**Kick-off: benchtop gradient thermal cycler, 96 wells**

Teaching and routine diagnostic labs want a PCR cycler that one person can set up and run at the bench without a computer. We will build 1,500 a year.

**Samples**
- 96 sealed 0.2 ml tubes, or one full-skirt plate of 127.76 x 85.48 mm. The grid is 8 x 12 at 9 mm pitch. The tubes have a 17 degree cone, 5.6 mm across at the well mouth.
- Sealed tops stand 6.5 to 12 mm above the sample block, depending on the ware.

**Performance**
- Samples from 4 to 95 °C, heating at 2.5 °C/s or faster.
- A gradient of at least 20 °C across the twelve columns.
- No condensation under the caps. The heated lid must press the set of vessels with 100 to 250 N, whoever closes it.

**Handling**
- The lid opens to at least 85 degrees, stays where it is left, and unlatches with one hand at no more than 20 N.
- Ware goes straight in and straight out.

**Bench and safety**
- At most 310 mm wide, 410 mm deep and 260 mm high with the lid shut, without the mains plug. One person carries it: 12 kg at most.
- 100 to 240 V through an IEC 60320 C14 inlet, 700 W at most.
- Outer faces that can be touched stay below 60 °C.
- Spilled sample or cleaning fluid on the top must not reach the electronics or run under the sample block. Surfaces are wiped with soap or 70% ethanol.

**How we work**
We are a small instrument maker: we assemble and calibrate by hand, and buy in moulded and sheet-metal pieces. Any mould for a piece over 200 mm long must be straight-pull, without slides. Assembly uses ordinary hand tools at a bench.

**Design reasoning**

**Loads and heat to design for**

The lid force is the main mechanical load. I take 250 N at the middle of the wells, 104 mm in front of the lid hinge, with the latch 200.5 mm in front of it. The latch then holds 250 x 104 / 200.5 = 130 N and the hinge 120 N.

For heat, 4 °C lies below room temperature, so a resistance heater with a cooling fan cannot do the job. Peltier modules heat and cool with the same part, by reversing the current.

**Three zones under twelve columns**

Two driven ends would give a gradient, but nothing would correct its middle. I use three zones of four columns, each 36 mm wide. A 40 mm module would reach into the next zone, so each zone gets two 30 mm modules in series on 24 V. Between modules there is a 5 mm gap for the clamp screws.

At 5.5 A the drive is 3 x 24 x 5.5 = 396 W. The lid heater adds 80 W, and fan and display about 10 W. A bought 600 W supply covers this.

**A block light enough to ramp**

A solid block with only the wells cut out would be about 90 cm³ of aluminium, or 220 J/K: 396 / 220 = 1.8 °C/s, too slow. Milling pockets between the wells leaves thin cups joined by 1 mm webs on a 2.2 mm floor. I estimate 148 g and 132 J/K, so 396 / 132 = 3.0 °C/s from the drive power alone.

Eight M3 screws, one on each side of every module, pull the block down through nested disc springs at about 1,000 N each. That gives 8,000 N / 5,400 mm² = 1.5 MPa on the modules, and the springs keep it there as the block expands. Two sponge gaskets surround the modules, locate them and keep moist air out.

**Getting the heat out within 260 mm of height**

The finned sink hangs under the block. A 120 mm fan standing behind it would face the 46 mm fins with less than half its height. Laid flat beneath, its whole outlet faces the fins. Air enters through slots under the nose, passes up through the fins and leaves at the back. A folded duct closes the front and floor, and a gasket seals its rear end so that hot air does not return.

**The same force on every cap**

Cap height varies by 5.5 mm. A sprung lid that simply snaps shut could stay within 100 to 250 N with soft springs, but the user would have to push with up to about 120 N at the front edge each time. A screw gives that force with little effort, and its travel takes up the height.

A knob turns a brass nut in the lid. The nut moves an M10 x 1.5 left-hand screw, so clockwise clamps. The screw is welded to a carrier plate, which pushes the heated platen through four springs of 28 N/mm. Carrier travel is 10.5 mm, or seven turns. The 3 degree lead angle is well below the friction angle, so the load stays when the hand leaves.

Feel alone would not give every user the same force. Between knob and nut sit two sprung balls in a hardened ring with twelve notches. I estimate that they slip at 0.42 N m. Thread and thrust washer each take about 1 mm of friction arm, so 420 N mm / 2 mm = 210 N. Backing off takes less, about 210 x 1.5 = 320 N mm, because the thread's lead then helps.

The knob has no pin to lock the clutch for a stuck screw. With such a pin pressed, the user could tighten past the clutch: on a low plate the springs would reach 4 x 28.4 x 3.5 = 400 N before the carrier meets its stops, and on taller ware the force could go higher. A pin that only loosens could wedge the screw at the top of its travel, harder than the clutch could free it. If the screw sticks, lifting the latch takes the load off it. The hook then holds 210 x 104 / 200.5 = 109 N on 1 mm of lever and about 3.1 mm of friction arm. That adds 109 x 4.1 / 15 = 30 N to the latch spring's 13 N, so about 43 N at the finger.

**Keeping the lid load off the cover**

The plastic cover carries none of the clamp force. A 2.5 mm S355 channel runs from hinge to latch. Its bending moment at the nut is 130 x 96.5 = 12,500 N mm, which gives about 60 MPa at the lower edge of its flanges. The 5 mm latch pin works harder: 65 N on a 21.6 mm arm gives about 115 MPa.

The latch hook is moulded in PBT-GF30. The 130 N on a 3.5 mm arm bends its 41 x 3 mm web to about 7 MPa. It bears 1 mm behind its pivot, so the clamp load pulls it shut. A plain counterbalance spring would not match the lid's weight at every angle. I clamp the hinge cheeks between nylon washers with disc springs. The estimated friction is 2.2 N m against 1.2 N m of lid weight.

**Keeping spills out**

A folded steel case would need sealed seams round the sample opening. A moulded PC-ABS shell gives a deck with raised rims, a sill at the latch and a kerb round the hinge in one piece. A PPS tray surrounds the block, and a 3 mm sponge squeezed to 2 mm seals it under the deck. The shell's rear opening runs down to its lower edge, so the mould needs no slide there. A sheet panel closes it.

**Making 1,500 a year**

- Housings, knob, clutch rotor, paddle and tray are injection moulded, with draft and cored bosses. Only the small rotor and paddle moulds have slides.
- The chassis, duct and console are 2 mm sheet, laser cut and folded; the rear panel is flat 2 mm steel, powder coated. All four have clinched nuts. The folded chassis carries sink, hinge and latch keeper and needs no casting tool.
- The sink is sawn from an extrusion and milled flat. The block is milled and anodised.
- Screw, nut and pins are turned; posts and carrier guides are cold headed.
- Gaskets are die cut. Feet, plugs and lid seal are compression moulded.

Supply, fan, modules, sensors, foil heater, display, fused inlet with switch, and standard fasteners are bought.

**Order of assembly**

1. Bond the sensors into the block and clamp block, modules and gaskets to the sink.
2. Hang this in the chassis. Add tray, keeper, duct, fan, supply and power board.
3. Fit the console with display and control board, its screws slack. Add the shell, press the display against its pads and tighten from below. Fit the base.
4. Build clutch, screw, platen, latch and hinge on the lid channel, then close it with liner, knob and cover.
5. Screw the hinge to the chassis, connect the lid and close the rear panel.
6. Test earth and insulation, then calibrate.

**Check against the brief**

- *Ware:* met. There are 96 wells at 9 mm pitch with a 17 degree cone and a 5.6 mm mouth, and the tray takes the full skirt. With the lid fully open nothing stands over the block, so ware goes straight in and out.
- *Cap height, 6.5 to 12 mm:* met. The platen rises to 14 mm above the block. At 6.5 mm the springs need 1.35 mm of the remaining 3 mm to reach 210 N.
- *4 to 95 °C, and 2.5 °C/s:* to be tested. I estimate about 3 °C/s heating for the bare block. At 2.5 °C/s the drive power alone heats 396 / 2.5 = 158 J/K, so only 26 J/K is left for samples, ware and modules; what the heat pumped from the sink adds has to be worked out before release. Cooling will be slower, because the sink must also take the drive power.
- *20 °C gradient:* to be tested.
- *Cap force:* estimated at 210 N, to be tested, since it depends on friction in thread and clutch. Stopping before the click can leave under 100 N, so a switch that senses it must be added.
- *Condensation:* to be tested. The platen is set up to 110 °C, and a cut-out opens at 130 °C.
- *Lid:* opens to 95 degrees against 85, met. Holding at any angle is to be tested.
- *Latch:* with the knob backed off, the spring gives 10.6 N at the finger when shut, and about 13 N at release for a straight upward pull. Met by calculation; friction is to be tested. With a stuck screw, or with the knob still clamped, it takes about 43 N against the 20 N allowed: missed in that case. This force is to be tested too, and the miss stays open: for 20 N the finger's lever must grow from 15 mm to (109 x 4.1 + 13 x 15) / 20 = 32 mm.
- *Size:* met, at 280 mm wide (limit 310), 368 mm deep over the mains switch (410) and 227 mm high over the knob (260).
- *Mass:* to be weighed. The sink is 1.0 kg and the supply 0.7 kg.
- *Power:* met by calculation. About 486 W at 85% supply efficiency is 570 W from the mains, against 700 W. The inlet is a C14, and the supply takes 100 to 240 V.
- *Outer faces, spills and wiping with ethanol:* to be tested. Fluid on the shut lid can run through the 0.6 mm gap round the knob toward the heater; the model has no seal or drain there yet, and needs one.
- *Housing moulds without slides:* met. Shell, base, lid cover and liner, all over 200 mm, have their walls and openings drawn along one pull.
- *1,500 a year by hand, with ordinary tools:* not shown. Bench time per unit and tool access are still to be worked out.

design.py (build123d, millimetres) builds the pieces and their assembly, and ends with product, the parts list, where each made piece names the folder of its shop programs. Its other words: bodies: what moves as one, the first standing still; joins: how the copies of a body hold; joints: a tree, each at 0 in the pose drawn; after: joints that move first; holds_by: the pair that keeps a setting, or hand, or load; loose: taken away before the rest moves; stops: copies that meet at the end of a range; couples: gears, screws, belts and cables; followers: pushed along until they touch; springs: their two ends; order: each copy with the way it comes from, and how far; show: about six seconds of the product at work; bends: pressed aside as the other moves; yearly: how many are made in a year; spec: the ratings, loads, sizes and flows of such a product; harnesses: wires and cables with their ends, holds and runs, cut to length. Part 1 of 3:

FILE: design.py
"""Benchtop gradient thermal cycler, 96 wells, with a heated lid that a knob screws down."""

import math
from functools import cache

from build123d import *


# Housing. Shell, cover, liner and paddle are cut from one master form; the base and the sheet frames share its origin.
WALL = 3
FORM = [  # height, half width, the same at the back, back, start of the cheek, corner of the nose (x, y), nose
    (5, 140, 136, 163, -55, 102, -189, -207),
    (60, 139, 134.5, 162, -55, 101, -187, -205),
    (112, 138, 132, 161, -55, 99, -183, -201),
    (167, 136, 128, 160, -52, 94, -172, -189),
    (215, 131, 122, 158, -46, 88, -158, -175)]
BASE_FORM = [(5, 139.5, 135, 162, -44, 94, -180, -198), (130, 141.5, 137, 163.5, -37, 99, -184, -201.5)]
BACK_R, NOSE_R, EDGE_R = 43, 20, 6
TOP, SILL, RIM, KERB, DECK, LEDGE, FLOOR = 209, 175, 172, 171.5, 169, 167, 10
DECK_X, RIM_X = 100, 112  # the deck rises to a rim at each side
SLOPE, RAKE = 29, 24.5  # display face from level, lid seam from upright
SEAM_Y, SEAM_Z, SEAM_GAP = -62.5, 205.5, 0.5
LID_GAP = 0.8  # the lid can be pushed this far past the catch
SKIRT = [(-230, 112), (-172, 112), (-111, 127), (-64, FLOOR + 3.5), (200, FLOOR + 3.5)]  # lower edge of the shell
KNEE_Y, KNEE_Z, BOW = -150, 57, 500  # the chin under the nose
CHIN_RISE = 0.85
WINDOW = (155, 87)  # clears the 154.1 x 85.9 active area of a 7 inch panel
SCREEN = Plane((0, SEAM_Y, SEAM_Z), (1, 0, 0), Vector(0, 0, 1).rotate(Axis.X, SLOPE)) * Pos(0, -65)
LEG_X, LEG_Y, FOOT_R = 108.5, -94, 20.5
FEET = [(s * x, y) for x, y in ((LEG_X, LEG_Y), (108, 116)) for s in (1, -1)]
PANEL_X, BACK = 78, 157  # rear opening
KEEL_X, KEEL_TOP, LEG_RIBS, NOSE_CENTRE = 68, 38, (104, 122), 80  # ribs of the base

# Chassis and air path
SHEET = 2
BAY_X, CHASSIS_Z, CHASSIS_FRONT, DUCT_Z = 76, 22, -76, 93
SIDE_X = BAY_X + SHEET
BASE_SCREWS = [(s * x, y) for x, y in ((104, -38), (90, 132)) for s in (1, -1)]
SHELL_SCREWS = [(s * 58, y) for y in (-36, 130) for s in (1, -1)]
DUCT_SCREWS = [(y, DUCT_Z - 11) for y in (-10, 94)]
DUCT_SIDES, DUCT_END = (-20, 104), BACK - 2
BAY_VENTS = [((45, 56), (70, 16)), ((128, 82.5), (36, 11))]  # the fan draws through these past supply and power board
CONSOLE_SCREWS = [(-62, 140), (-62, 120)]
PANEL_SCREWS = [(s * 66, z) for z in (159, 45) for s in (1, -1)]
KEEPER_SCREWS, HINGE_SCREWS = [(s * 14, -68) for s in (1, -1)], [(s * 35, 159) for s in (1, -1)]
FAN, FAN_PITCH, FAN_H, GRILLE_T = 120, 105, 25, 1.6
FAN_SCREWS = [(i * FAN_PITCH / 2, j * FAN_PITCH / 2) for i in (-1, 1) for j in (-1, 1)]
SUPPLY, SUPPLY_AT = (43, 130, 86), (104, 40)
SUPPLY_SCREWS = [(x, y) for x in (-12, 12) for y in (-50, 50)]
INLET_AT, INLET_CUT, INLET_PITCH = (15, 50), (47, 28), 40
STUD_AT, SUPPLY_STUD, PANEL_STUD = (126, 40), (122, 116), (-35, 50)  # the incoming earth has a stud of its own
MAINS_BUSH, DC_BUSH, LID_BUSH, BUSH_D = (136, 64), (-54, 84), (0, 141), 16
STANDOFF = 10
CLINCH = {3: (4.2, 6.3, 1.5), 4: (5.4, 7.9, 2)}  # self-clinching nuts: hole, body, height
POWER_BOARD, POWER_HOLES = (160, 104), [(x, y) for x in (-75, 0, 75) for y in (-47, 47)]
POWER = Plane((-BAY_X - STANDOFF, 65, 88), (0, -1, 0), (-1, 0, 0)).location
BRIDGES, ZONE_PLUG_Y, DC_IN, LINK_PLUG, LID_PLUG, FAN_PLUG, GUARD_PLUG = [-44, -3, 38], 36, (72, -7), (66, 24), (-70, 22), (20, -33), (-60, 42)
GLASS, CONSOLE_DEPTH = 5, 18  # under the display face
DISPLAY_PADS = [(u, v) for u in (-60, 60) for v in (-50.5, 50.5)]
DISPLAY_SCREWS = [(x, y) for x in (-66, 66) for y in (-34, 34)]
CONTROL_BOARD, CONTROL_HOLES = (90, 64), [(x, y) for x in (-40, 40) for y in (-27, 27)]
CONTROL = SCREEN * Pos(-5, -10, -CONSOLE_DEPTH - STANDOFF) * Rot(0, 180, 0)
CONTROL_PLUGS, DISPLAY_SOCKET = [(36, 2, 90), (-16, 26, 0), (-38, 4, 90)], (56, -8)
LINK = ["+5V", "GND", "A3", "B3", "P3", "A2", "B2", "P2", "A1", "B1", "P1", "HEAT", "FAN", "LID_T"]
SENSOR_NETS, DISPLAY_NETS = ["PT1", "GND", "PT2", "GND", "PT3", "GND", "SINK_T", "GND"], ["+5V", "TX", "RX", "GND"]

# Thermal module
BLOCK_Y, BLOCK_TOP, BLOCK_H = 46, 170.5, 13
BLOCK_Z = BLOCK_TOP - BLOCK_H
PITCH, COLUMNS, ROWS = 9, 12, 8  # wells 96, pitch 9
WELL_D, WELL_ANGLE, TIP_D, WELL_DEPTH = 5.6, 17, 3, 10.4  # tube 0.2 hole: the cone bears, the tip hangs free
CONE_DEPTH = (WELL_D - TIP_D) / 2 / math.tan(math.radians(WELL_ANGLE / 2))
BLOCK_BODY, BLOCK_FLANGE, FLANGE_H = (111, 70.5), (118, 76), 2.2  # the body stands inside the 111 x 75 of an SBS skirt
PELTIER, PELTIER_H, PELTIER_PITCH, PELTIER_Y = 30, 4, 35, 2 * PITCH
PELTIERS = [Pos(i * PELTIER_PITCH, j * PELTIER_Y) * Rot(0, 0, 90 + 90 * j) for j in (-1, 1) for i in (-1, 0, 1)]
CLAMP_SCREWS = [(i * PELTIER_PITCH / 2, j * PELTIER_Y) for j in (-1, 1) for i in (-3, -1, 1, 3)]  # one on each side of every module
POCKET_TIP, POCKET_R = 2.75, 1.25  # the pockets leave thin cups joined by webs
POCKET_ARC = math.hypot(PITCH / 2, PITCH / 2 - POCKET_TIP)
POCKETS = [(i * PITCH, j * PITCH) for j in range(-4, 5) for i in range(-6, 7) if all(math.dist((i * PITCH, j * PITCH), screw) > PITCH / 2 for screw in CLAMP_SCREWS)]
END_CUT, END_CUTS = (10, 29), [(s * 58.25, j * 2 * PELTIER_Y) for s in (1, -1) for j in (-1, 0, 1)]  # they leave lugs for the outer screws
ZONES = [-4 * PITCH, 0, 4 * PITCH]
SLOT_W, SLOT_DEPTH, SLOT_Y = 2.5, 1.2, (-34.3, -15)  # sensor slots
GUARD_AT, LEADS_X, LEADS_END = (PELTIER_PITCH / 2, 25), 6, 44  # thermal fuse; the leads leave the gaskets at LEADS_END
PAD, PAD_H = (128, 104), 2.5  # the sink's raised face keeps the leads off the edge of the chassis
PAD_Z = BLOCK_Z - PELTIER_H
SINK_TOP = PAD_Z - PAD_H
SINK, SINK_BASE, FIN_H, FIN_T, FIN_PITCH = (146, 140), 6.5, 46, 1.6, PELTIER_PITCH / 6
FINS = [i * FIN_PITCH for i in range(-12, 13) if i % 6 != 3]
SINK_SENSOR, DUCT_FRONT = (-14, -48), BLOCK_Y - SINK[1] / 2 - 2
SINK_SCREWS = [(s * 11.5 * FIN_PITCH, y) for s in (-1, 1) for y in (-60, 60)]
FRAME, FRAME_WALL = (142, 100), 2  # a tray that takes the 127.76 x 85.48 full skirt of an SBS plate
GASKET_T, GASKET_FITTED, EAR_T = 3, 2, 3
FRAME_SKIRT, FRAME_LEDGE = (150, 108), DECK - WALL - GASKET_FITTED - SINK_TOP - SHEET
FRAME_FLOOR = BLOCK_Z - SINK_TOP - SHEET

LINER_Z, LINER_T, LID_FRAME_Z, LID_FRAME_X, LID_SHEET = RIM + 1, 2.5, 201.5, 58, 2.5
HINGE_Y, HINGE_Z, HINGE_R, HINGE_X, OPEN = 150, 183, 10, 56.4, 95
STOP_D, STOP_L, STOP_R, STOP_ANGLE, CABLE_Y, CABLE_SLOT = 4, 16, 10, -60, 147.5, (18, 11)
HINGE_SEAT, FRICTION_T, DISCS, DISC_H = 6, 1.6, 6, 0.83
HINGE_PACK = LID_SHEET + 2 * FRICTION_T + SHEET  # nylon washer, cheek, nylon washer, keyed steel washer
FRAME_SCREWS = [(s * x, y) for x, y in ((50.5, -28), (38, 116)) for s in (1, -1)]
COVER_HEEL = 16  # the cover's edge rises behind the hinge, to clear the shell as it opens
COVER_SCREWS, COVER_BOSS_Z = [(s * x, y) for x, y in ((122, -28), (117, 103)) for s in (1, -1)], 193
SCOOP_Y, SCOOP_Z, SCOOP_R, SCOOP_ANGLE = -26, 196, 16, 42  # the finger pocket's floor sweeps up to the top
SEAL, SEAL_R, SEAL_W, SEAL_GROOVE, SEAL_GRIP = (149, 108), 6, 2.5, 3, 0.3
LIP_OUT, LIP_H, LIP_W = 4.2, 4.8, 0.7  # the seal's lip as moulded
PLATEN, PLATEN_T, PLATEN_Z = (118, 84), 4, BLOCK_TOP + 6.5
POSTS = [(i * PITCH, j * PITCH) for i in (-3, 3) for j in (-2, 2)]  # between the caps, in the middle of each quarter of the wells
GUIDES = [(0, -47.5), (0, 47.5)]
POST_D, SPRING_L, GUIDE_L, COUNTERSINK = 5, 10, 13.5, 4.2  # the countersink takes the plain neck under a shoulder
HEATER, CUT_OUT_AT, LID_SENSOR_AT = (110, 64), (16.5, 18), (8.5, 18)
LEAD_D, LEAD, LEAD_L = 10, 1.5, 24.5  # M10 left hand, so that clockwise clamps
SCREW_FOOT, SPIGOT_D, SPIGOT_H, UNDERCUT_D, THREAD_START = 29, 25, 0.5, 8, 3
NUT_Z, NUT_D, NUT_FLATS, NUT_FLANGE, NUT_L, NUT_THREAD = LID_FRAME_Z - 2.5, 16, 14, 24, 25.4, 12
CARRIER_Z = PLATEN_Z + PLATEN_T + SPRING_L
RISE, SQUEEZE = NUT_Z - SPIGOT_H - CARRIER_Z, CARRIER_Z - (LID_FRAME_Z - GUIDE_L)
CLAMP = 250  # rated force on the caps, in newtons
KNOB_Z, KNOB_H, KNOB_R, COLLAR_R, BORE_R, RIBS, KNOB_TURN = 204.5, 22.5, 24.5, 38, 21, 10, 15
ROTOR_Z, ROTOR_H, ROTOR_LUG, BALL_D, BALL_R, BALL_Z, SEAT_R = 204.2, 6.8, 1.1, 4, 19.8, 3.2, 10.5
RING_R, RING_T, NOTCHES, FLANK, KEYS, KEY_W = 25, 4, 12, 35, 4, 4  # the detent ring; its flanks are far from locking the balls
PIVOT_Y, PIVOT_Z, PIVOT_D, PIVOT_X, RELEASE = -51.5, 200, 5, 63.5, 16
PADDLE_X, HOOK_X, HOOK_Z, CATCH_Z, LATCH_SPRING_Z, LATCH_SPRING_Y = 39, 21, 178.5, 187, 185, (-45.5, -27)
KEEPER_Y, LIP_Y, CATCH, WEB_Y = -59, -50.5, 3, -48.5  # the hook reaches CATCH under the keeper's lip and bears just behind its pivot, so that the load keeps it shut

STANDING = (Align.CENTER, Align.CENTER, Align.MIN)
HANGING = (Align.CENTER, Align.CENTER, Align.MAX)
UP, DOWN, LEFT, RIGHT, FRONT, REAR = (0, 0, 1), (0, 0, -1), (-1, 0, 0), (1, 0, 0), (0, -1, 0), (0, 1, 0)

# Grommets (place, way) and bridges for cable ties (place, way of the bundle, side on which it lies)
BUSHES = [((BAY_X, *MAINS_BUSH), RIGHT), ((BAY_X, *DC_BUSH), RIGHT), ((-BAY_X, *DC_BUSH), LEFT), ((*LID_BUSH, SINK_TOP), UP)]
TIES = {"mains": Plane((BAY_X, 114, 52), REAR, LEFT), "link": Plane((-SIDE_X, -42, 106), REAR, LEFT), "sensors": Plane((34, -56, SINK_TOP + SHEET), FRONT, UP),
        "front": Plane((-SIDE_X, -33, 138), DOWN, LEFT), "rear": Plane((-66, 121, SINK_TOP + SHEET), LEFT, UP), "lid": Plane((-30, LID_BUSH[1], SINK_TOP), LEFT, DOWN)}
LID_TIE, DUCT_TIE = Plane((14, 110, LID_FRAME_Z), REAR, DOWN), Plane((-PELTIER_PITCH / 2, DUCT_FRONT - SHEET / 2, 106), LEFT, FRONT)


def tan(angle):
    return math.tan(math.radians(angle))


def polar(r, angle):
    return r * math.cos(math.radians(angle)), r * math.sin(math.radians(angle))


def seam(z, back=0):
    """The point (y, z) of the raked seam between shell and lid."""
    return SEAM_Y + (SEAM_Z - z) * tan(RAKE) + back, z


def facing(point, way):
    return Plane(point, z_dir=way).location


def outline(points, radii=()):
    """A polygon with the corners (index, radius) rounded."""
    with BuildSketch() as s:
        with BuildLine():
            Polyline(*points, close=True)
        make_face()
        for i, r in radii:
            fillet(s.vertices().sort_by_distance(points[i])[0], r)
    return s.sketch


def across(points, radii=(), half=220):
    """A side view (y, z), drawn out to both sides."""
    with BuildPart() as p:
        with BuildSketch(Plane.YZ):
            add(outline(points, radii))
        extrude(amount=half, both=True)
    return p.part


def turned(points, radii=()):
    """A half section (r, z), revolved."""
    with BuildPart() as p:
        with BuildSketch(Plane.XZ):
            add(outline(points, radii))
        revolve(axis=Axis.Z)
    return p.part


def drafted(x, y, size, r, z0, z1, draft=1):
    """A rounded block of this size at z0 that narrows toward z1."""
    less = abs(z1 - z0) * tan(draft)
    with BuildPart() as p:
        for z, d in ((z0, 0), (z1, less)):
            with BuildSketch(Plane((x, y, z))):
                RectangleRounded(size[0] - 2 * d, size[1] - 2 * d, r)
        loft(ruled=True)
    return p.part


def peg(x, y, d, z0, z1, draft=0.75):
    """A round boss or core pin, d across at z0, that narrows toward z1."""
    return Pos(x, y) * turned([(0, z0), (d / 2, z0), (d / 2 - abs(z1 - z0) * tan(draft), z1), (0, z1)])


def boss(x, y, d, tip, root, pilot, floor):
    """A screw boss with its cored pilot hole."""
    flare = abs(root - tip) * tan(0.75)
    return Pos(x, y) * turned([(0, root), (d / 2 + flare, root), (d / 2, tip), (pilot / 2 + 0.07, tip), (pilot / 2 - 0.07, floor), (0, floor)])


def folded(plane, points, start, end, t=SHEET):
    """Sheet along its middle line, bent square at an inside radius of one thickness."""
    points = [Vector(p) for p in points]
    ways = [(b - a).normalized() for a, b in zip(points, points[1:])]
    left = [Vector(-w.Y, w.X) * t / 2 for w in ways]
    with BuildPart() as p:
        with BuildSketch(plane.offset(start)):
            with BuildLine():
                for side in (1, -1):
                    here = points[0] + left[0] * side
                    for corner, a, b, before, after in zip(points[1:], ways, ways[1:], left, left[1:]):
                        Line(here, corner - a * 1.5 * t + before * side)
                        here = corner + b * 1.5 * t + after * side
                        TangentArc(corner - a * 1.5 * t + before * side, here, tangent=a)
                    Line(here, points[-1] + left[-1] * side)
                for i in (0, -1):
                    Line(points[i] + left[i], points[i] - left[i])
            make_face()
        extrude(amount=end - start, dir=plane.z_dir)
    return p.part


def bore(places, d, depth=8):
    """Drills through the sheet that lies at each place."""
    with Locations(*places):
        Cylinder(d / 2, depth, mode=Mode.SUBTRACT)


def tapped(places, depth):
    """Countersunk M3 holes; each place faces out of the metal."""
    with Locations(*places):
        CounterSinkHole(1.5, COUNTERSINK / 2, depth, 90)


def tie_slots(planes):
    with Locations(*(plane.location for plane in planes)), GridLocations(0, 5.5, 1, 2):
        Box(5, 2.5, 6, mode=Mode.SUBTRACT)


# ---------------------------------------------------------------- master form
def plan(z, half, rear_half, back, cheek, corner_x, corner_y, nose, inset=0):
    with BuildSketch() as s:
        with BuildLine():
            Polyline((-half, cheek), (-rear_half, back), (rear_half, back), (half, cheek))
            for side in (1, -1):
                TangentArc((side * half, cheek), (side * corner_x, corner_y), tangent=(side * (half - rear_half), cheek - back))
            ThreePointArc((corner_x, corner_y), (0, nose), (-corner_x, corner_y))
        make_face()
        fillet(s.vertices().group_by(Axis.Y)[0], NOSE_R)
        fillet(s.vertices().group_by(Axis.Y)[-1], BACK_R)
        if inset:
            offset(amount=-inset)
    return Pos(0, 0, z) * s.face()


def rim(part, faces):
    return [e for e in part.edges() if sum(e in f.edges() for f in faces) == 1]


@cache
def form(inset=0):
    """Shell and shut lid as one body; with an inset, the room inside."""
    face, top = SEAM_Z - inset * math.hypot(1, tan(SLOPE)), TOP - inset
    side = [(-220, 0), (-220, face - (220 + SEAM_Y) * tan(SLOPE)), (SEAM_Y + (top - face) / tan(SLOPE), top), (129 - inset * 0.2, top), (180 - inset * 0.2, top - 20), (180, 0)]
    with BuildPart() as p:
        loft([plan(*row, inset) for row in FORM])
        add(across(side, [(2, 25 - inset), (3, 120 - inset)]), mode=Mode.INTERSECT)
        fillet(rim(p.part, [f for f in p.faces() if f.normal_at().Z > 0.7]), EDGE_R - inset)
    return p.part


def under_skirt(gap=0):
    return across([(y - gap * (i in (2, 3)), z - gap) for i, (y, z) in enumerate(SKIRT)] + [(200, -60), (-230, -60)], [(1, 70), (2, 15)])


# ---------------------------------------------------------------- shell
@cache
def shell_body(inset=0):
    with BuildPart() as deck:
        extrude(plan(LEDGE - inset - 1, *FORM[3][1:3], 150, *FORM[3][4:], WALL + 0.8 + inset), 1 + RIM - LEDGE, dir=UP, taper=3)
        add(drafted(0, 239 - inset, (400, 200), 1, RIM + 1, LEDGE - 6, 3), mode=Mode.SUBTRACT)
        for s in (1, -1):
            add(drafted(s * (220 - inset), 34, (200, 64 + 2 * inset), 4 + inset, RIM + 1, LEDGE - 6, 3), mode=Mode.SUBTRACT)
        flank = [(DECK_X, DECK - inset), (2 * RIM_X - DECK_X, 2 * RIM - DECK - inset)]
        add(Rot(0, 0, 90) * across(flank + [(-x, z) for x, z in flank[::-1]], [(0, 20), (3, 20)]), mode=Mode.SUBTRACT)
        if not inset:  # a kerb keeps spills from the hinge's slot and the cable's hole
            add(drafted(0, BACK, (2 * HINGE_X + 7, 40), 3, LEDGE - 1, KERB) - drafted(0, BACK + 2.5, (2 * HINGE_X + 2.2, 40), 0.7, KERB + 1, LEDGE - 2))
    back = -inset * math.hypot(1, tan(RAKE))
    lid = across([seam(230, back), seam(LEDGE - inset, back), (200, LEDGE - inset), (200, 230)], [(1, 3 + inset)])
    return form(inset) - (lid - deck.part)


def shell_open():
    """All that lies under the shell's edge, with the openings for the rear panel and, high above the deck, for the keeper's lip."""
    return (under_skirt() + drafted(0, BACK + 20, (2 * PANEL_X + 5, 60), 1, 0, LEDGE - WALL - 0.3, 0.7)
            + drafted(0, LIP_Y - 4.2, (2 * HOOK_X + 7, 10.2), 1, LEDGE - 2, CATCH_Z + SHEET + 1))


def shell_ribs():
    """Bosses, and the pads against which the display's frame is set"""
    over_glass = SCREEN * Pos(0, 0, -GLASS) * make_slab(200, 140, WALL)
    pads = [drafted(x, y, (2.2, 4), 0.5, z + 6, z - 3) & over_glass for x, y, z in ((SCREEN * Pos(u, v, -GLASS)).position for u, v in DISPLAY_PADS)]
    return [drafted(0, SEAM_Y - 1.6, (88, 5.5), 1, SEAM_Z - 3, 196) - across([seam(220, -1), seam(190, -1), (0, 190), (0, 220)]), *pads,
            *(boss(x, y, 7.5, SINK_TOP + SHEET, DECK - 2, 2.8, DECK - WALL - 0.5) for x, y in SHELL_SCREWS)]


def shell_cuts():
    with BuildPart() as window:
        for depth, flare in ((1, 1.2), (-WALL - 0.3, 0)):
            with BuildSketch(Plane(SCREEN * Pos(0, flare * 0.8, depth))):
                RectangleRounded(WINDOW[0] + flare * 2, WINDOW[1] + flare * 3, 1)
        loft(ruled=True)
    return [window.part,
            drafted(0, BLOCK_Y, (FRAME[0] + 1, FRAME[1] + 1), 4, DECK + 1, DECK - 4),
            drafted(0, LIP_Y + 1.5, (2 * HOOK_X + 7, 5), 1, CATCH_Z + 8, SILL),
            drafted(0, SEAM_Y + 4.6, (2 * PADDLE_X + 2, 10), 1, SEAM_Z + 2, 198.5),
            drafted(0, CABLE_Y + 4, (CABLE_SLOT[0] + 2, CABLE_SLOT[1] + 9), 5, LEDGE + 1, LEDGE - 4),
            drafted(0, BACK + 2.4, (2 * HINGE_X + 1.5, 10), 1, LEDGE + 1, LEDGE - 4)]


def hollowed(body, room, beyond, ribs, cuts):
    with BuildPart() as p:
        add(body)
        add(beyond, mode=Mode.SUBTRACT)
        add(room, mode=Mode.SUBTRACT)
        add(ribs)
        add(cuts, mode=Mode.SUBTRACT)
    return p.part


def make_shell():
    return hollowed(shell_body(), shell_body(WALL), shell_open(), shell_ribs(), shell_cuts())


# ---------------------------------------------------------------- base
def chin(inset):
    """All that lies over the floor and the bowed chin."""
    section = [(BOW + 100, KNEE_Z + 100 * CHIN_RISE + inset * 1.31), (BOW, KNEE_Z + inset * 1.2), (BOW - 83, FLOOR + inset), (100, FLOOR + inset), (100, 150), (BOW + 100, 150)]
    return Pos(0, KNEE_Y + BOW) * turned(section, [(1, 60 - inset), (2, 30 - inset)])


@cache
def base_body(inset=0):
    with BuildPart() as p:
        loft([plan(*row, inset) for row in BASE_FORM])
        add(chin(inset), mode=Mode.INTERSECT)
        fillet(rim(p.part, [f for f in p.faces() if f.normal_at().Z < -0.5]), 7 - inset)
        with BuildPart(mode=Mode.PRIVATE) as leg:
            with BuildSketch(Plane.XY.offset(56)):
                add(outline([(LEG_X - 20, LEG_Y - 3), (LEG_X + 21, LEG_Y - 3), (139, -52), (LEG_X - 20, -52)]))
                offset(amount=-inset - 0.01)
            extrude(amount=-51, taper=1)
            add(across([(-110, 20 + inset), (-50, 10 + inset), (-50, 60), (-110, 60)]), mode=Mode.INTERSECT)
            add(Pos(LEG_X, LEG_Y) * turned([(0, FLOOR + inset), (FOOT_R - inset, FLOOR + inset), (FOOT_R + 1 - inset, 56), (0, 56)]))
        add([leg.part, leg.part.mirror(Plane.YZ)])
        if not inset:
            fillet([e for e in p.edges(Select.NEW) if e.center().Y < LEG_Y - 3], 5)
    return p.part


def base_open():
    """All that lies over the base's edge; the foot of the chin runs on inside the shell."""
    return Pos(0, -15, 100) * Box(400, 420, 200) - under_skirt(0.3) - drafted(0, -55, (270.4, 44), 1, 5, 28)


def base_ribs():
    """Keels and ribs carry the chin and the front legs; lips and tabs keep the shell in line"""
    inside = chin(WALL / 2)
    lips = [Pos(s * 133.4, 30) * Rot(0, 0, s * 1.05) * drafted(0, 0, (2, 130), 0.8, FLOOR + 2, FLOOR + 9) for s in (1, -1)]
    tab = drafted(0, -190, (2.2, 24), 0.5, 85, 120, 0.6) & across([(-199, 85), (-199, 111.7), (-197.5, 111.7), (-196.5, 118), (-193, 118), (-183, 85)])
    tabs = [tab.rotate(Axis((0, NOSE_CENTRE, 0), UP), angle) & inside for angle in (-12, 0, 12)]
    keel = drafted(0, -5, (2.3, 218), 0.5, FLOOR, KEEL_TOP + 1, 0.6) & across([(-120, 0), (-120, KEEL_TOP), (0, KEEL_TOP), (110, FLOOR + 7), (110, 0)])
    under_chassis = across([(-110, FLOOR + 12.4), (-48, FLOOR + 2.4), (110, FLOOR + 2.4), (110, 30), (-110, 30)])
    return [*lips, *tabs, *((Pos(s * KEEL_X, 0) * keel) & inside for s in (1, -1)),
            *(drafted(s * x, 14, (2.2, 180), 0.8, FLOOR, CHASSIS_Z - 0.3) & under_chassis for x in LEG_RIBS for s in (1, -1)),
            *(peg(x, y, 15, FLOOR + 1.5, CHASSIS_Z, 2) for x, y in BASE_SCREWS),
            *(peg(x, y, 8, FLOOR + 1.5, CHASSIS_Z - 1) for x, y in FEET),
            *(drafted(0, y, (2 * LEG_RIBS[1], 2), 0.8, FLOOR + 2, FLOOR + 9) for y in (-22, 20, 62, 102))]


def base_cuts():
    cuts = []
    for row in range(8):
        out = 32 - 8.5 * row
        z = KNEE_Z + out * (CHIN_RISE if out > 0 else 0.57) + 2
        for x, length in (((-66, 39), (-22, 39), (22, 39), (66, 39)), ((-77, 17), (-44, 39), (0, 39), (44, 39), (77, 17)))[row % 2]:
            turn = Pos(0, KNEE_Y + BOW) * Rot(0, 0, math.degrees(x / BOW))
            cuts.append(turn * drafted(0, -BOW - out, (length - 5 * (row > 3 and abs(x) > 60), 4.8), 1.7, z - 6, z + 6, 2))
    for x, y in BASE_SCREWS:
        cuts.append(Pos(x, y) * turned([(0, FLOOR - 1), (4.6, FLOOR - 1), (4.3, CHASSIS_Z - 3), (1.75, CHASSIS_Z - 3), (1.7, CHASSIS_Z + 1), (0, CHASSIS_Z + 1)]))
    return cuts + [peg(x, y, 3, FLOOR - 1, CHASSIS_Z) for x, y in FEET]


def make_base():
    return hollowed(base_body(), base_body(WALL), base_open(), base_ribs(), base_cuts())


def make_foot():
    return turned([(6, 0), (FOOT_R - 1.5, 0), (FOOT_R, FLOOR - 0.8), (FOOT_R - 1.5, FLOOR - 0.8), (FOOT_R - 1.5, FLOOR), (FOOT_R - 5, FLOOR), (FOOT_R - 5.5, 4), (10.5, 4),
                   (10, FLOOR), (2, FLOOR), (2, FLOOR - 3), (5.5, FLOOR - 3)], [(1, 4)])


# ---------------------------------------------------------------- chassis
def make_chassis():
    """A hat of sheet that hangs the thermal module between hinge and keeper"""
    mid, top, foot, end = BAY_X + SHEET / 2, SINK_TOP + SHEET / 2, CHASSIS_Z + SHEET / 2, BACK - 2 * SHEET - 1
    with BuildPart() as p:
        add(folded(Plane.XZ, [(-126, foot), (-mid, foot), (-mid, top), (mid, top), (mid, foot), (126, foot)], -end, -CHASSIS_FRONT - 4))
        add(across([(-80, 110), (-48, 30), (-48, 0), (-80, 0)]), mode=Mode.SUBTRACT)
        add(folded(Plane.YZ, [(CHASSIS_FRONT + SHEET / 2, top - 13), (CHASSIS_FRONT + SHEET / 2, top), (BACK - SHEET / 2, top), (BACK - SHEET / 2, LEDGE - WALL)], -72, 72))
        with Locations((0, BACK - SHEET / 2, LEDGE - WALL)):
            Box(100, SHEET, WALL - 0.5, align=STANDING)
        for s in (1, -1):
            add(folded(Plane.XY, [(s * mid, end - 5), (s * mid, BACK - SHEET / 2), (s * 60, BACK - SHEET / 2)], 33, 57))
            add(Pos(s * mid, 0) * across([(end - 1, DUCT_Z - 5), (DUCT_END, DUCT_Z - 5), (DUCT_END, SINK_TOP - 4), (end - 1, SINK_TOP - 4)], half=SHEET / 2))
            with BuildSketch(Plane.XY.offset(CHASSIS_Z - 1)):
                add(outline([(s * 130, 105), (s * 130, 160), (s * 98, 160), (s * 98, 140)]))
            extrude(amount=4, dir=UP, mode=Mode.SUBTRACT)
        with BuildSketch(Plane.XY.offset(SINK_TOP - 1)):
            with Locations((0, BLOCK_Y)):
                RectangleRounded(PAD[0] + 2, PAD[1] + 2, 2)
        extrude(amount=4, mode=Mode.SUBTRACT)
        with BuildSketch(Plane.YZ):
            for place, size in BAY_VENTS:
                with Locations(place):
                    RectangleRounded(*size, 4)
            with Locations(*CONSOLE_SCREWS):
                SlotOverall(5.4, 3.4, rotation=90 + SLOPE)
        extrude(amount=90, both=True, mode=Mode.SUBTRACT)
        with BuildSketch(Plane(POWER)):
            with Locations(LID_PLUG):
                RectangleRounded(16, 20, 3)
        extrude(amount=-15, mode=Mode.SUBTRACT)
        tie_slots(TIES.values())
        bore([Pos(x, y + BLOCK_Y, top) for x, y in SINK_SCREWS], 4.5)
        bore([Pos(x, y, top) for x, y in SHELL_SCREWS], 4.4)
        bore([Pos(x, y, top) for x, y in KEEPER_SCREWS] + [facing((x, BACK, z), REAR) for x, z in HINGE_SCREWS], CLINCH[4][0], 4)
        bore([Pos(x, y, foot) for x, y in BASE_SCREWS] + [facing((x, BACK, z), REAR) for x, z in PANEL_SCREWS], CLINCH[3][0], 4)
        bore([Pos(SUPPLY_AT[0] + x, SUPPLY_AT[1] + y, foot) for x, y in SUPPLY_SCREWS], 3.4)
        bore([facing((s * mid, y, z), RIGHT) for y, z in DUCT_SCREWS for s in (1, -1)], 3.4)
        bore([POWER * Pos(x, y, -STANDOFF) for x, y in POWER_HOLES], 4.2)
        bore([facing((mid, *place), RIGHT) for place in (STUD_AT, SUPPLY_STUD)], 4)
        bore([facing(*bush) for bush in BUSHES], BUSH_D)
    return p.part


def make_duct():
    """Floor and front wall of the air duct under the fins"""
    z, x, half, (start, end) = DUCT_Z - SHEET / 2, BAY_X - SHEET / 2, BAY_X - 0.4, DUCT_SIDES
    with BuildPart() as p:
        add(folded(Plane.YZ, [(DUCT_FRONT, SINK_TOP - 0.5), (DUCT_FRONT, z), (DUCT_END, z)], -half, half))
        fillet(p.edges().filter_by(Axis.Y).group_by(Axis.Z)[-1], SHEET)
        with Locations(*((s * BAY_X, (start + end) / 2, z) for s in (1, -1))):
            Box(4 * SHEET, end - start + 2 * SHEET, 2 * SHEET, mode=Mode.SUBTRACT)
        add(folded(Plane.XZ, [(-x, DUCT_Z - 17), (-x, z), (x, z), (x, DUCT_Z - 17)], -end, -start))
        bore([Pos(0, BLOCK_Y, z)], FAN - 4)
        tie_slots([DUCT_TIE])
        bore([Pos(x, y + BLOCK_Y, z) for x, y in FAN_SCREWS], CLINCH[4][0])
        bore([Pos(x, y, z) for x, y in SHELL_SCREWS[2:]], 9)
        bore([facing((s * x, y, z), RIGHT) for y, z in DUCT_SCREWS for s in (1, -1)], CLINCH[3][0])
    return p.part


def make_duct_gasket():
    """On the rear panel; it closes the duct, so that no hot air comes back and nothing drips on the inlet"""
    half = [(SIDE_X, DUCT_Z - 5), (SIDE_X, SINK_TOP - 0.5), (SIDE_X - 5, SINK_TOP - 0.5), (SIDE_X - 5, DUCT_Z + 2)]
    with BuildPart() as p:
        with BuildSketch():
            add(outline(half + [(-x, z) for x, z in half[::-1]]))
        extrude(amount=GASKET_T)
    return p.part


def make_console():
    """Carries display and control board behind the window"""
    under, x = SCREEN * Pos(0, 0, -CONSOLE_DEPTH - SHEET / 2), SIDE_X + SHEET / 2
    corner = lambda v, n: tuple((under * Pos(0, v, n)).position)[1:]
    with BuildPart() as p:
        add(under * folded(Plane.XZ, [(-x, -90), (-x, 0), (x, 0), (x, -90)], -46, 46))
        add(across([corner(-46, 5), corner(-46, -14), (-62, 110), (-53, 114), (-53, 146), corner(46, -14), corner(46, 5)]), mode=Mode.INTERSECT)
        with BuildSketch(Plane(under)):
            with Locations(DISPLAY_SOCKET):
                RectangleRounded(14, 22, 3)
        extrude(amount=2, both=True, mode=Mode.SUBTRACT)
        bore([under * Pos(place) for place in DISPLAY_SCREWS], 3.4)
        bore([CONTROL * Pos(u, v, -STANDOFF) for u, v in CONTROL_HOLES], 4.2)
        bore([facing((s * x, y, z), RIGHT) for y, z in CONSOLE_SCREWS for s in (1, -1)], CLINCH[3][0])
    return p.part


def make_rear_panel():
    """Exhaust grille and mains inlet"""
    with BuildPart() as p:
        with BuildSketch():
            half = [(PANEL_X + 1.5, FLOOR + 4), (PANEL_X, LEDGE - WALL - 0.8), (HINGE_X + 1, LEDGE - WALL - 0.8), (HINGE_X + 1, SINK_TOP + 1)]
            add(outline(half + [(-x, z) for x, z in half[::-1]], [(i, 2) for i in range(8)]))
            with Locations((0, 122)), GridLocations(7, 0, 21, 1):
                SlotOverall(48, 4.5, rotation=90, mode=Mode.SUBTRACT)
            with Locations(INLET_AT):
                RectangleRounded(INLET_CUT[0] + 0.5, INLET_CUT[1] + 0.5, 1, mode=Mode.SUBTRACT)
                with GridLocations(0, INLET_PITCH, 1, 2):
                    Circle(CLINCH[3][0] / 2, mode=Mode.SUBTRACT)
            with Locations(PANEL_STUD):
                Circle(2, mode=Mode.SUBTRACT)
            with Locations(*PANEL_SCREWS):
                Circle(1.7, mode=Mode.SUBTRACT)
        extrude(amount=SHEET)
    return p.part


def make_keeper():
    """The hook catches under its lip"""
    foot, lip = SINK_TOP + SHEET + SHEET / 2, CATCH_Z + SHEET / 2
    with BuildPart() as p:
        add(folded(Plane.YZ, [(KEEPER_Y - 15, foot), (KEEPER_Y, foot), (KEEPER_Y, lip), (LIP_Y, lip)], -HOOK_X - 2, HOOK_X + 2))
        bore([Pos(x, y, foot) for x, y in KEEPER_SCREWS], 4.5)
    return p.part


def board(size, holes):
    with BuildPart() as p:
        with BuildSketch():
            Rectangle(*size)
            with Locations(*holes):
                Circle(1.6, mode=Mode.SUBTRACT)
        extrude(amount=1.6)
    return p.part


def make_power_board():
    return board(POWER_BOARD, POWER_HOLES)


def make_control_board():
    return board(CONTROL_BOARD, CONTROL_HOLES)


def band(outer, inner, r, t):
    with BuildPart() as p:
        with BuildSketch():
            RectangleRounded(*outer, r)
            RectangleRounded(*inner, max(r - (outer[0] - inner[0]) / 2, 2), mode=Mode.SUBTRACT)
        extrude(amount=t)
    return p.part


def make_display_gasket():
    return band([side + 8 for side in WINDOW], [side + 1.5 for side in WINDOW], 3, GASKET_T)


# ---------------------------------------------------------------- thermal module
def make_heat_sink():
    with BuildPart() as p:
        Box(*SINK, SINK_BASE, align=HANGING)
        with BuildSketch():
            RectangleRounded(*PAD, 1)
        extrude(amount=PAD_H)
        with Locations(*((x, 0, -SINK_BASE) for x in FINS)):
            Box(FIN_T, SINK[1], FIN_H, align=HANGING)
        bore([Pos(place) for place in CLAMP_SCREWS], 3.4, 2 * SINK_BASE)
        bore([Pos(place) for place in SINK_SCREWS], 4, 2 * SINK_BASE)
    return p.part


def make_block():
    tips = [polar(POCKET_TIP, angle) for angle in range(0, 450, 90)]
    with BuildSketch() as pocket:
        with BuildLine():
            for a, b in zip(tips, tips[1:]):
                RadiusArc(a, b, POCKET_ARC)
        make_face()
        offset(amount=POCKET_R)
    with BuildPart() as p:
        with BuildSketch():
            RectangleRounded(*BLOCK_FLANGE, 2)
        extrude(amount=FLANGE_H)
        with BuildSketch(Plane.XY.offset(FLANGE_H)):
            Rectangle(*BLOCK_BODY)
            with Locations(*END_CUTS):
                RectangleRounded(*END_CUT, 3, mode=Mode.SUBTRACT)
            with Locations(*POCKETS):
                add(pocket.sketch, mode=Mode.SUBTRACT)
        extrude(amount=BLOCK_H - FLANGE_H)
        with Locations((0, 0, BLOCK_H)), GridLocations(PITCH, PITCH, COLUMNS, ROWS):
            add(turned([(0, 0), (WELL_D / 2, 0), (TIP_D / 2, -CONE_DEPTH), (TIP_D / 2, -WELL_DEPTH), (0, -WELL_DEPTH - TIP_D / 2 * tan(20))]), mode=Mode.SUBTRACT)
        with Locations(*CLAMP_SCREWS):
            add(turned([(0, 0), (1.5, 0), (1.5, 7), (1.25, 7), (1.25, 9), (0, 9.45)]), mode=Mode.SUBTRACT)
        with BuildSketch():
            with Locations(*((x, sum(SLOT_Y) / 2) for x in ZONES)):
                SlotCenterToCenter(SLOT_Y[1] - SLOT_Y[0], SLOT_W, rotation=90)
        extrude(amount=SLOT_DEPTH, mode=Mode.SUBTRACT)
    return p.part


def make_block_gasket():
    """Two of these, with all leads between them, shut moist air and spills out from under the block and keep each module in its place"""
    with BuildPart() as p:
        with BuildSketch():
            RectangleRounded(*(side + 10 for side in BLOCK_FLANGE), 3)
            with Locations(*PELTIERS):
                Rectangle(PELTIER + 0.2, PELTIER + 0.2, mode=Mode.SUBTRACT)
            with GridLocations(0, 2 * PELTIER_Y, 1, 2):
                Rectangle(PELTIER_PITCH + 10, 20, mode=Mode.SUBTRACT)
                Rectangle(3 * PELTIER_PITCH + 4.4, 5, mode=Mode.SUBTRACT)
            with Locations(*((x, s * (SLOT_Y[0] + 1.3)) for x in ZONES for s in (1, -1))):
                Rectangle(4, 4, mode=Mode.SUBTRACT)
        extrude(amount=GASKET_T)
    return p.part


def make_deck_gasket():
    """Keeps spills from running in between deck and block frame"""
    return band(FRAME_SKIRT, [side + 0.5 for side in FRAME], 8, GASKET_T)


def frame_notches():
    """The ways out for the leads of modules and sensors."""
    return [drafted(0, s * (FRAME[1] / 2 + 11), (120, 20), 1, -1, FRAME_LEDGE - 4, 3) for s in (1, -1)]


def make_block_frame():
    """Stands on the chassis; its floor lies level with the block's flange on the same gasket, and its ledge presses another under the deck."""
    top, floor, tray = DECK - SINK_TOP - SHEET, FRAME_FLOOR, [side - 2 * FRAME_WALL for side in FRAME]
    with BuildPart() as p:
        add(drafted(0, 0, [side + 0.6 for side in FRAME_SKIRT], 8, 0, FRAME_LEDGE))
        add(drafted(0, 0, [side + 0.6 - 2 * FRAME_WALL for side in FRAME_SKIRT], 6, 0, FRAME_LEDGE - FRAME_WALL), mode=Mode.SUBTRACT)
        add([drafted(0, 0, [side + 0.2 for side in FRAME], 4, FRAME_LEDGE - 1, z) for z in (top, floor)])
        add(drafted(0, 0, tray, 2, top, floor + FRAME_WALL), mode=Mode.SUBTRACT)
        add(drafted(0, 0, [side + 1.2 for side in BLOCK_FLANGE], 2.5, floor - 1, floor + 3), mode=Mode.SUBTRACT)
        add(frame_notches(), mode=Mode.SUBTRACT)
        for x, y in SINK_SCREWS:
            add(drafted(math.copysign(68, x), y, (12, 14), 2, 0, EAR_T))
        bore([Pos(place) for place in SINK_SCREWS], 4.5)
    return p.part


# ---------------------------------------------------------------- lid
def cover_open():
    """All that lies under and before the cover's edge, with the notch for the hinge."""
    edge = across([seam(230, SEAM_GAP), seam(LEDGE + LID_GAP, SEAM_GAP), (140, LEDGE + LID_GAP), (190, LEDGE + LID_GAP + 50 * tan(COVER_HEEL)), (190, -9), (-240, -9), (-240, 230)], [(1, 2.6)])
    return edge + drafted(0, BACK + 5, (148, 30), 1, LEDGE - 5, 195)


def cover_room():
    """The recess leaves the knob's flange room to rise under the clamp's load"""
    return form(WALL) + peg(0, BLOCK_Y, 2 * COLLAR_R + 9, TOP - WALL - 1, TOP - WALL + 1)


def scoop(wall=0):
    """All that lies over the floor of the finger pocket."""
    y, z = SCOOP_Y + wall * tan(SCOOP_ANGLE / 2), SCOOP_Z - wall
    rise = TOP - SCOOP_Z - 0.4
    crest = y + rise / tan(SCOOP_ANGLE)
    return across([(-90, z), (y, z), (crest, z + rise), (crest + 20, z + rise + 2), (crest + 20, TOP + 9), (-90, TOP + 9)], [(1, SCOOP_R + wall), (2, 10 - wall)])


def cover_ribs():
    return [drafted(0, -26, (2 * PADDLE_X + 9, 35), 3, TOP - 2, SCOOP_Z - 4, 3) & scoop(2.5),
            *(boss(x, y, 6.2, COVER_BOSS_Z, TOP - 2, 2.3, TOP - WALL - 0.5) for x, y in COVER_SCREWS)]


def cover_cuts():
    with BuildPart() as pocket:
        add(drafted(0, -40, (2 * PADDLE_X + 3.5, 90), 5, TOP + 6, SCOOP_Z - 1, 2))
        add(scoop(), mode=Mode.INTERSECT)
        fillet(rim(pocket.part, [f for f in pocket.faces() if f.normal_at().Z < -0.5]), 3)
    return [pocket.part + drafted(0, -55, (2 * PADDLE_X + 1.8, 41), 0.5, 203, 192), peg(0, BLOCK_Y, 2 * COLLAR_R + 1.2, TOP + 1, TOP - 4)]


def make_lid_cover():
    return hollowed(form(), cover_room(), cover_open(), cover_ribs(), cover_cuts())


def liner_room(inset=0):
    back = SEAM_GAP + inset * math.hypot(1, tan(RAKE))
    return across([seam(230, back), seam(LINER_Z + inset, back), (200, LINER_Z + inset), (200, 230)], [(1, 4 - inset)])


def liner_ribs():
    floor, spring = LINER_Z + 1, LATCH_SPRING_Y[1]
    with BuildPart() as p:
        add(drafted(0, BLOCK_Y, (SEAL[0] + 4, SEAL[1] + 4), SEAL_R + 2, floor, LINER_Z + SEAL_GROOVE + 2))
        add(drafted(0, BLOCK_Y, (SEAL[0] - 2 * SEAL_W - 4, SEAL[1] - 2 * SEAL_W - 4), 2, LINER_Z + SEAL_GROOVE + 3, floor), mode=Mode.SUBTRACT)
        add(drafted(0, spring - 3, (13, 10), 1, floor, LATCH_SPRING_Z + 6))  # seat of the latch spring
        add(drafted(0, spring - 4.9, (9, 10), 0.5, LATCH_SPRING_Z + 7, floor), mode=Mode.SUBTRACT)
        add(drafted(0, spring - 3.5, (1.8, 8), 0.5, floor, LATCH_SPRING_Z - 4.2))
        for s in (1, -1):
            add(drafted(s * 14, -35.9, (1.8, 8), 0.5, floor, HOOK_Z + 4.5))
            add(drafted(s * 5, spring + 8.2, (1.8, 14), 0.5, floor, LATCH_SPRING_Z + 2))
        for places, top in ((FRAME_SCREWS, LID_FRAME_Z), (COVER_SCREWS, COVER_BOSS_Z)):
            add([peg(x, y, 10.9, floor, top) for x, y in places])
    return p.solids()


def liner_cuts():
    under = LINER_Z - 1
    well = lambda top: turned([(0, under), (3.6, under), (3.25, top - LINER_T), (1.75, top - LINER_T), (1.7, top + 1), (0, top + 1)])
    return [drafted(0, BLOCK_Y, (130.5, 92.5), 3, under, LINER_Z + 4),
            Pos(0, BLOCK_Y, under) * band([side - SEAL_GRIP for side in SEAL], [side - 2 * SEAL_W + SEAL_GRIP for side in SEAL], SEAL_R - SEAL_GRIP / 2, SEAL_GROOVE + 1),
            drafted(0, LIP_Y + 0.4, (2 * HOOK_X + 7, 11), 1, under, 198) + drafted(0, LIP_Y - 5, (2 * HOOK_X + 7, 8), 1, under, 193.5),
            drafted(0, 160, (2 * HINGE_X + 2, 42), 2, under, LINER_Z + 4) + drafted(0, 163.5, (132, 30), 1, under, LINER_Z + 4),
            *(Pos(x, y) * well(LID_FRAME_Z) for x, y in FRAME_SCREWS), *(Pos(x, y) * well(COVER_BOSS_Z) for x, y in COVER_SCREWS)]


def make_lid_liner():
    with BuildPart() as p:
        add(form(WALL + 0.4))
        add(liner_room(), mode=Mode.INTERSECT)
        add(liner_room(LINER_T), mode=Mode.SUBTRACT)
        add(drafted(0, SEAM_Y, (2 * PADDLE_X + 2.5, 30), 1, TOP, 199.5), mode=Mode.SUBTRACT)
        add(liner_ribs())
        add(liner_cuts(), mode=Mode.SUBTRACT)
    return p.part


def make_lid_seal():
    """The foot is pressed into the liner's groove."""
    x = SEAL[0] / 2
    with BuildSketch() as ring_line:
        RectangleRounded(*SEAL, SEAL_R)
    with BuildPart() as p:
        with BuildSketch(Plane.XZ):
            add(outline([(x, SEAL_GROOVE), (x - SEAL_W, SEAL_GROOVE), (x - SEAL_W, 0), (x - LIP_W, 0), (x + LIP_OUT - LIP_W, -LIP_H), (x + LIP_OUT, -LIP_H), (x, 0)]))
        sweep(path=ring_line.wire())
    return p.part


def make_screw_plug():
    """A bead round the cup holds it in the well"""
    return turned([(0, 0), (3.6, 0), (3.6, 2), (3.85, 2.6), (3.5, 4), (2.4, 4), (2.3, 1.5), (0, 1.5)], [(1, 0.6)])


def make_lid_frame():
    """A channel from hinge to latch that takes the thrust of the lead screw"""
    x, z, low, edge = LID_FRAME_X + LID_SHEET / 2, LID_FRAME_Z + LID_SHEET / 2, LID_FRAME_Z - 10, LID_FRAME_Z - LID_SHEET
    hinge = lambda r, angle: tuple(Vector(HINGE_Y, HINGE_Z) + Vector(*polar(r, angle)))[:2]
    stop = Vector(*polar(STOP_D / 2, STOP_ANGLE + OPEN + 90))
    nose = [tuple(Vector(*hinge(r, STOP_ANGLE + OPEN)) + stop)[:2] for r in (12, 5)]
    with BuildPart() as p:
        add(folded(Plane.XZ, [(-x, low), (-x, z), (x, z), (x, low)], -124, 38, LID_SHEET))
        for start in (LID_FRAME_X, -LID_FRAME_X - LID_SHEET):
            with BuildSketch(Plane.YZ.offset(start)):
                add(outline([(PIVOT_Y, low), (100, low), hinge(7, 255), nose[1], nose[0], hinge(12.5, 80), (130, edge), (PIVOT_Y, edge)], [(4, 0.6)]))
                with Locations((HINGE_Y, HINGE_Z)):
                    Circle(7)
                    Circle(3.05, mode=Mode.SUBTRACT)
                with Locations((PIVOT_Y, PIVOT_Z)):
                    Circle(4.3)
                    Circle(PIVOT_D / 2 + 0.05, mode=Mode.SUBTRACT)
            extrude(amount=LID_SHEET, dir=RIGHT)
        with BuildSketch(Plane.XY.offset(z)):
            with Locations((0, -27.5)):
                RectangleRounded(90, 40, 3)
        extrude(amount=2, both=True, mode=Mode.SUBTRACT)
        bore([Pos(0, BLOCK_Y, z)], NUT_D)
        tie_slots([LID_TIE])
        bore([Pos(x, y + BLOCK_Y, z) for x, y in POSTS], 10)
        tapped([facing((x, y, LID_FRAME_Z), DOWN) for x, y in FRAME_SCREWS + [(x, y + BLOCK_Y) for x, y in GUIDES]], LID_SHEET)
    return p.part


STOP_HOLE = STOP_D - 0.03
HINGE_SECTION = [(-HINGE_R, LEDGE - HINGE_Z), (BACK - HINGE_Y, LEDGE - HINGE_Z), (BACK - HINGE_Y, -30), (11.5, -30), (11.5, -12), (HINGE_R, 0), (-HINGE_R, 0)]

def make_hinge_block():
    """The lid turns on its ends; its leg is screwed to the chassis, and the lid's wires pass down its middle."""
    with BuildPart() as p:
        with BuildSketch(Plane.YZ):
            add(outline(HINGE_SECTION))
            Circle(HINGE_R)
        extrude(amount=HINGE_X, both=True)
        with BuildSketch(Plane.XY.offset(HINGE_R)):
            with Locations((0, CABLE_Y - HINGE_Y)):
                RectangleRounded(*CABLE_SLOT, 3.5)
        extrude(amount=-40, mode=Mode.SUBTRACT)
        with Locations((0, -HINGE_R, 0)):
            Box(CABLE_SLOT[1], 12, 20, align=STANDING, mode=Mode.SUBTRACT)
        for s, way in ((1, LEFT), (-1, RIGHT)):
            with Locations(facing((s * HINGE_X, 0, 0), way)):
                add(turned([(0, 0), (3, 0), (3, HINGE_SEAT), (2, HINGE_SEAT), (2, 16), (1.65, 16), (1.65, 19), (0, 20)]), mode=Mode.SUBTRACT)
            with Locations(facing((s * HINGE_X, *polar(STOP_R, STOP_ANGLE)), way)):
                add(turned([(0, 0), (STOP_HOLE / 2, 0), (STOP_HOLE / 2, 8), (1.9, 8), (1.9, 9), (0, 10.1)]), mode=Mode.SUBTRACT)
        bore([facing((x, HINGE_R, z - HINGE_Z), REAR) for x, z in HINGE_SCREWS], 4.5)
    return p.part


HINGE_PIN = dict(thread=4, pitch=0.7, thread_l=8, d=5.96, shoulder=HINGE_SEAT + HINGE_PACK + DISCS * DISC_H, head=12, head_h=3, key=3)
PLATEN_POST = dict(thread=3, pitch=0.5, thread_l=PLATEN_T - 0.3, d=POST_D, shoulder=SPRING_L + SHEET, head=8, head_h=2.5, key=3)
CARRIER_GUIDE = {**PLATEN_POST, "shoulder": GUIDE_L}
SOCKET_DEPTH, RELIEF, RELIEF_D = 2, 1.3, 2.9


def shoulder_screw(thread, pitch, thread_l, d, shoulder, head, head_h, key):
    """The shoulder's seat lies at z = 0."""
    with BuildPart() as p:
        add(turned([(0, -thread_l), (thread / 2 - pitch * 0.7, -thread_l), (thread / 2, pitch * 0.7 - thread_l), (thread / 2, 0), (d / 2, 0), (d / 2, shoulder),
                    (head / 2, shoulder), (head / 2, shoulder + head_h), (0, shoulder + head_h)]))
        with BuildSketch(Plane.XY.offset(shoulder + head_h)):
            RegularPolygon(key / 2, 6, major_radius=False)
        extrude(amount=-SOCKET_DEPTH, mode=Mode.SUBTRACT)
    return p.part


def make_hinge_pin():
    top = HINGE_PIN["shoulder"] + HINGE_PIN["head_h"]
    with BuildPart() as p:
        add(shoulder_screw(**HINGE_PIN))
        add(Pos(0, 0, -RELIEF) * ring(5, RELIEF_D, RELIEF), mode=Mode.SUBTRACT)
        add(turned([(0, top), (1.5, top), (1.5, top - SOCKET_DEPTH - 0.5), (0, top - SOCKET_DEPTH - 1.05)]), mode=Mode.SUBTRACT)
    return p.part


def make_hinge_washer():
    """Its tab sits on the stop pin, so that the lid slips on the nylon, and neither the disc springs nor the hinge pin's thread carry torque"""
    stop, eye = polar(STOP_R, STOP_ANGLE), STOP_D + 0.25
    with BuildPart() as p:
        with BuildSketch():
            Circle(7)
            with PolarLocations(STOP_R / 2, 1, STOP_ANGLE):
                SlotCenterToCenter(STOP_R, eye + 2 * SHEET)
            Circle(3.1, mode=Mode.SUBTRACT)
            with Locations(stop):
                Circle(eye / 2, mode=Mode.SUBTRACT)
        extrude(amount=SHEET)
    return p.part


def make_platen_post():
    return shoulder_screw(**PLATEN_POST)


def make_carrier_guide():
    return shoulder_screw(**CARRIER_GUIDE)


def make_platen():
    with BuildPart() as p:
        with BuildSketch():
            RectangleRounded(*PLATEN, 3)
        extrude(amount=PLATEN_T)
        tapped([Pos(x, y, PLATEN_T) for x, y in POSTS], PLATEN_T)
    return p.part


def make_insulation():
    """Open at the back for the cut-out, the sensor and the heater's leads"""
    with BuildPart() as p:
        with BuildSketch():
            RectangleRounded(*HEATER, 3)
            with Locations(*POSTS):
                RectangleRounded(12, 12, 3, mode=Mode.SUBTRACT)
            with Locations((21, 27)):
                RectangleRounded(34, 50, 2, mode=Mode.SUBTRACT)
        extrude(amount=4)
    return p.part


def make_carrier():
    with BuildPart() as p:
        with BuildSketch() as s:
            RectangleRounded(70, 52, 6)
            SlotOverall(109, 26, rotation=90)
            fillet([v for v in s.vertices() if abs(v.X) < 14 and abs(v.Y) < 28], 4)
            for places, play in ((POSTS, 0.2), (GUIDES, 0.35)):
                with Locations(*places):
                    Circle(POST_D / 2 + play, mode=Mode.SUBTRACT)
            Circle(SPIGOT_D / 2 + 0.12, mode=Mode.SUBTRACT)
        extrude(amount=SHEET)
    return p.part


def make_lead_screw():
    """Its foot is welded under the carrier, whose hole lets the nut's flange in at the top of the travel"""
    r, foot, spigot, neck = LEAD_D / 2, SCREW_FOOT / 2, SPIGOT_D / 2, UNDERCUT_D / 2
    return turned([(0, -SHEET), (foot, -SHEET), (foot, 0), (spigot, 0), (spigot, SPIGOT_H), (neck, SPIGOT_H), (neck, THREAD_START), (r, THREAD_START),
                   (r, LEAD_L - 1), (r - 1, LEAD_L), (0, LEAD_L)])


NUT_GROOVE, NUT_GROOVE_D, NUT_GROOVE_W = ROTOR_Z + ROTOR_H + 0.1 - NUT_Z, 12, 1.35  # DIN 6799 size 12
JOURNAL_D, FLANGE_T, NUT_BORE, FLATS_Z = NUT_D - 0.06, 1.5, 10.2, ROTOR_Z - NUT_Z - 0.1


def make_drive_nut():
    journal, neck, groove, above = JOURNAL_D / 2, NUT_FLATS / 2, NUT_GROOVE_D / 2, NUT_GROOVE + NUT_GROOVE_W
    with BuildPart() as p:
        add(turned([(LEAD_D / 2, 0), (NUT_FLANGE / 2, 0), (NUT_FLANGE / 2, FLANGE_T), (journal, FLANGE_T), (journal, NUT_GROOVE), (groove, NUT_GROOVE), (groove, above), (neck, above),
                    (neck, NUT_L - 0.5), (neck - 0.5, NUT_L), (NUT_BORE / 2, NUT_L), (NUT_BORE / 2, NUT_THREAD), (LEAD_D / 2, NUT_THREAD)]))
        with Locations(*((0, s * (neck + 2), FLATS_Z) for s in (1, -1))):
            Box(20, 4, NUT_L, align=STANDING, mode=Mode.SUBTRACT)
    return p.part


def ball_bores(length=12):
    return [facing((s * SEAT_R, 0, BALL_Z), way) * peg(0, 0, BALL_D + 0.2, 0, length, -0.5) for s, way in ((1, RIGHT), (-1, LEFT))]
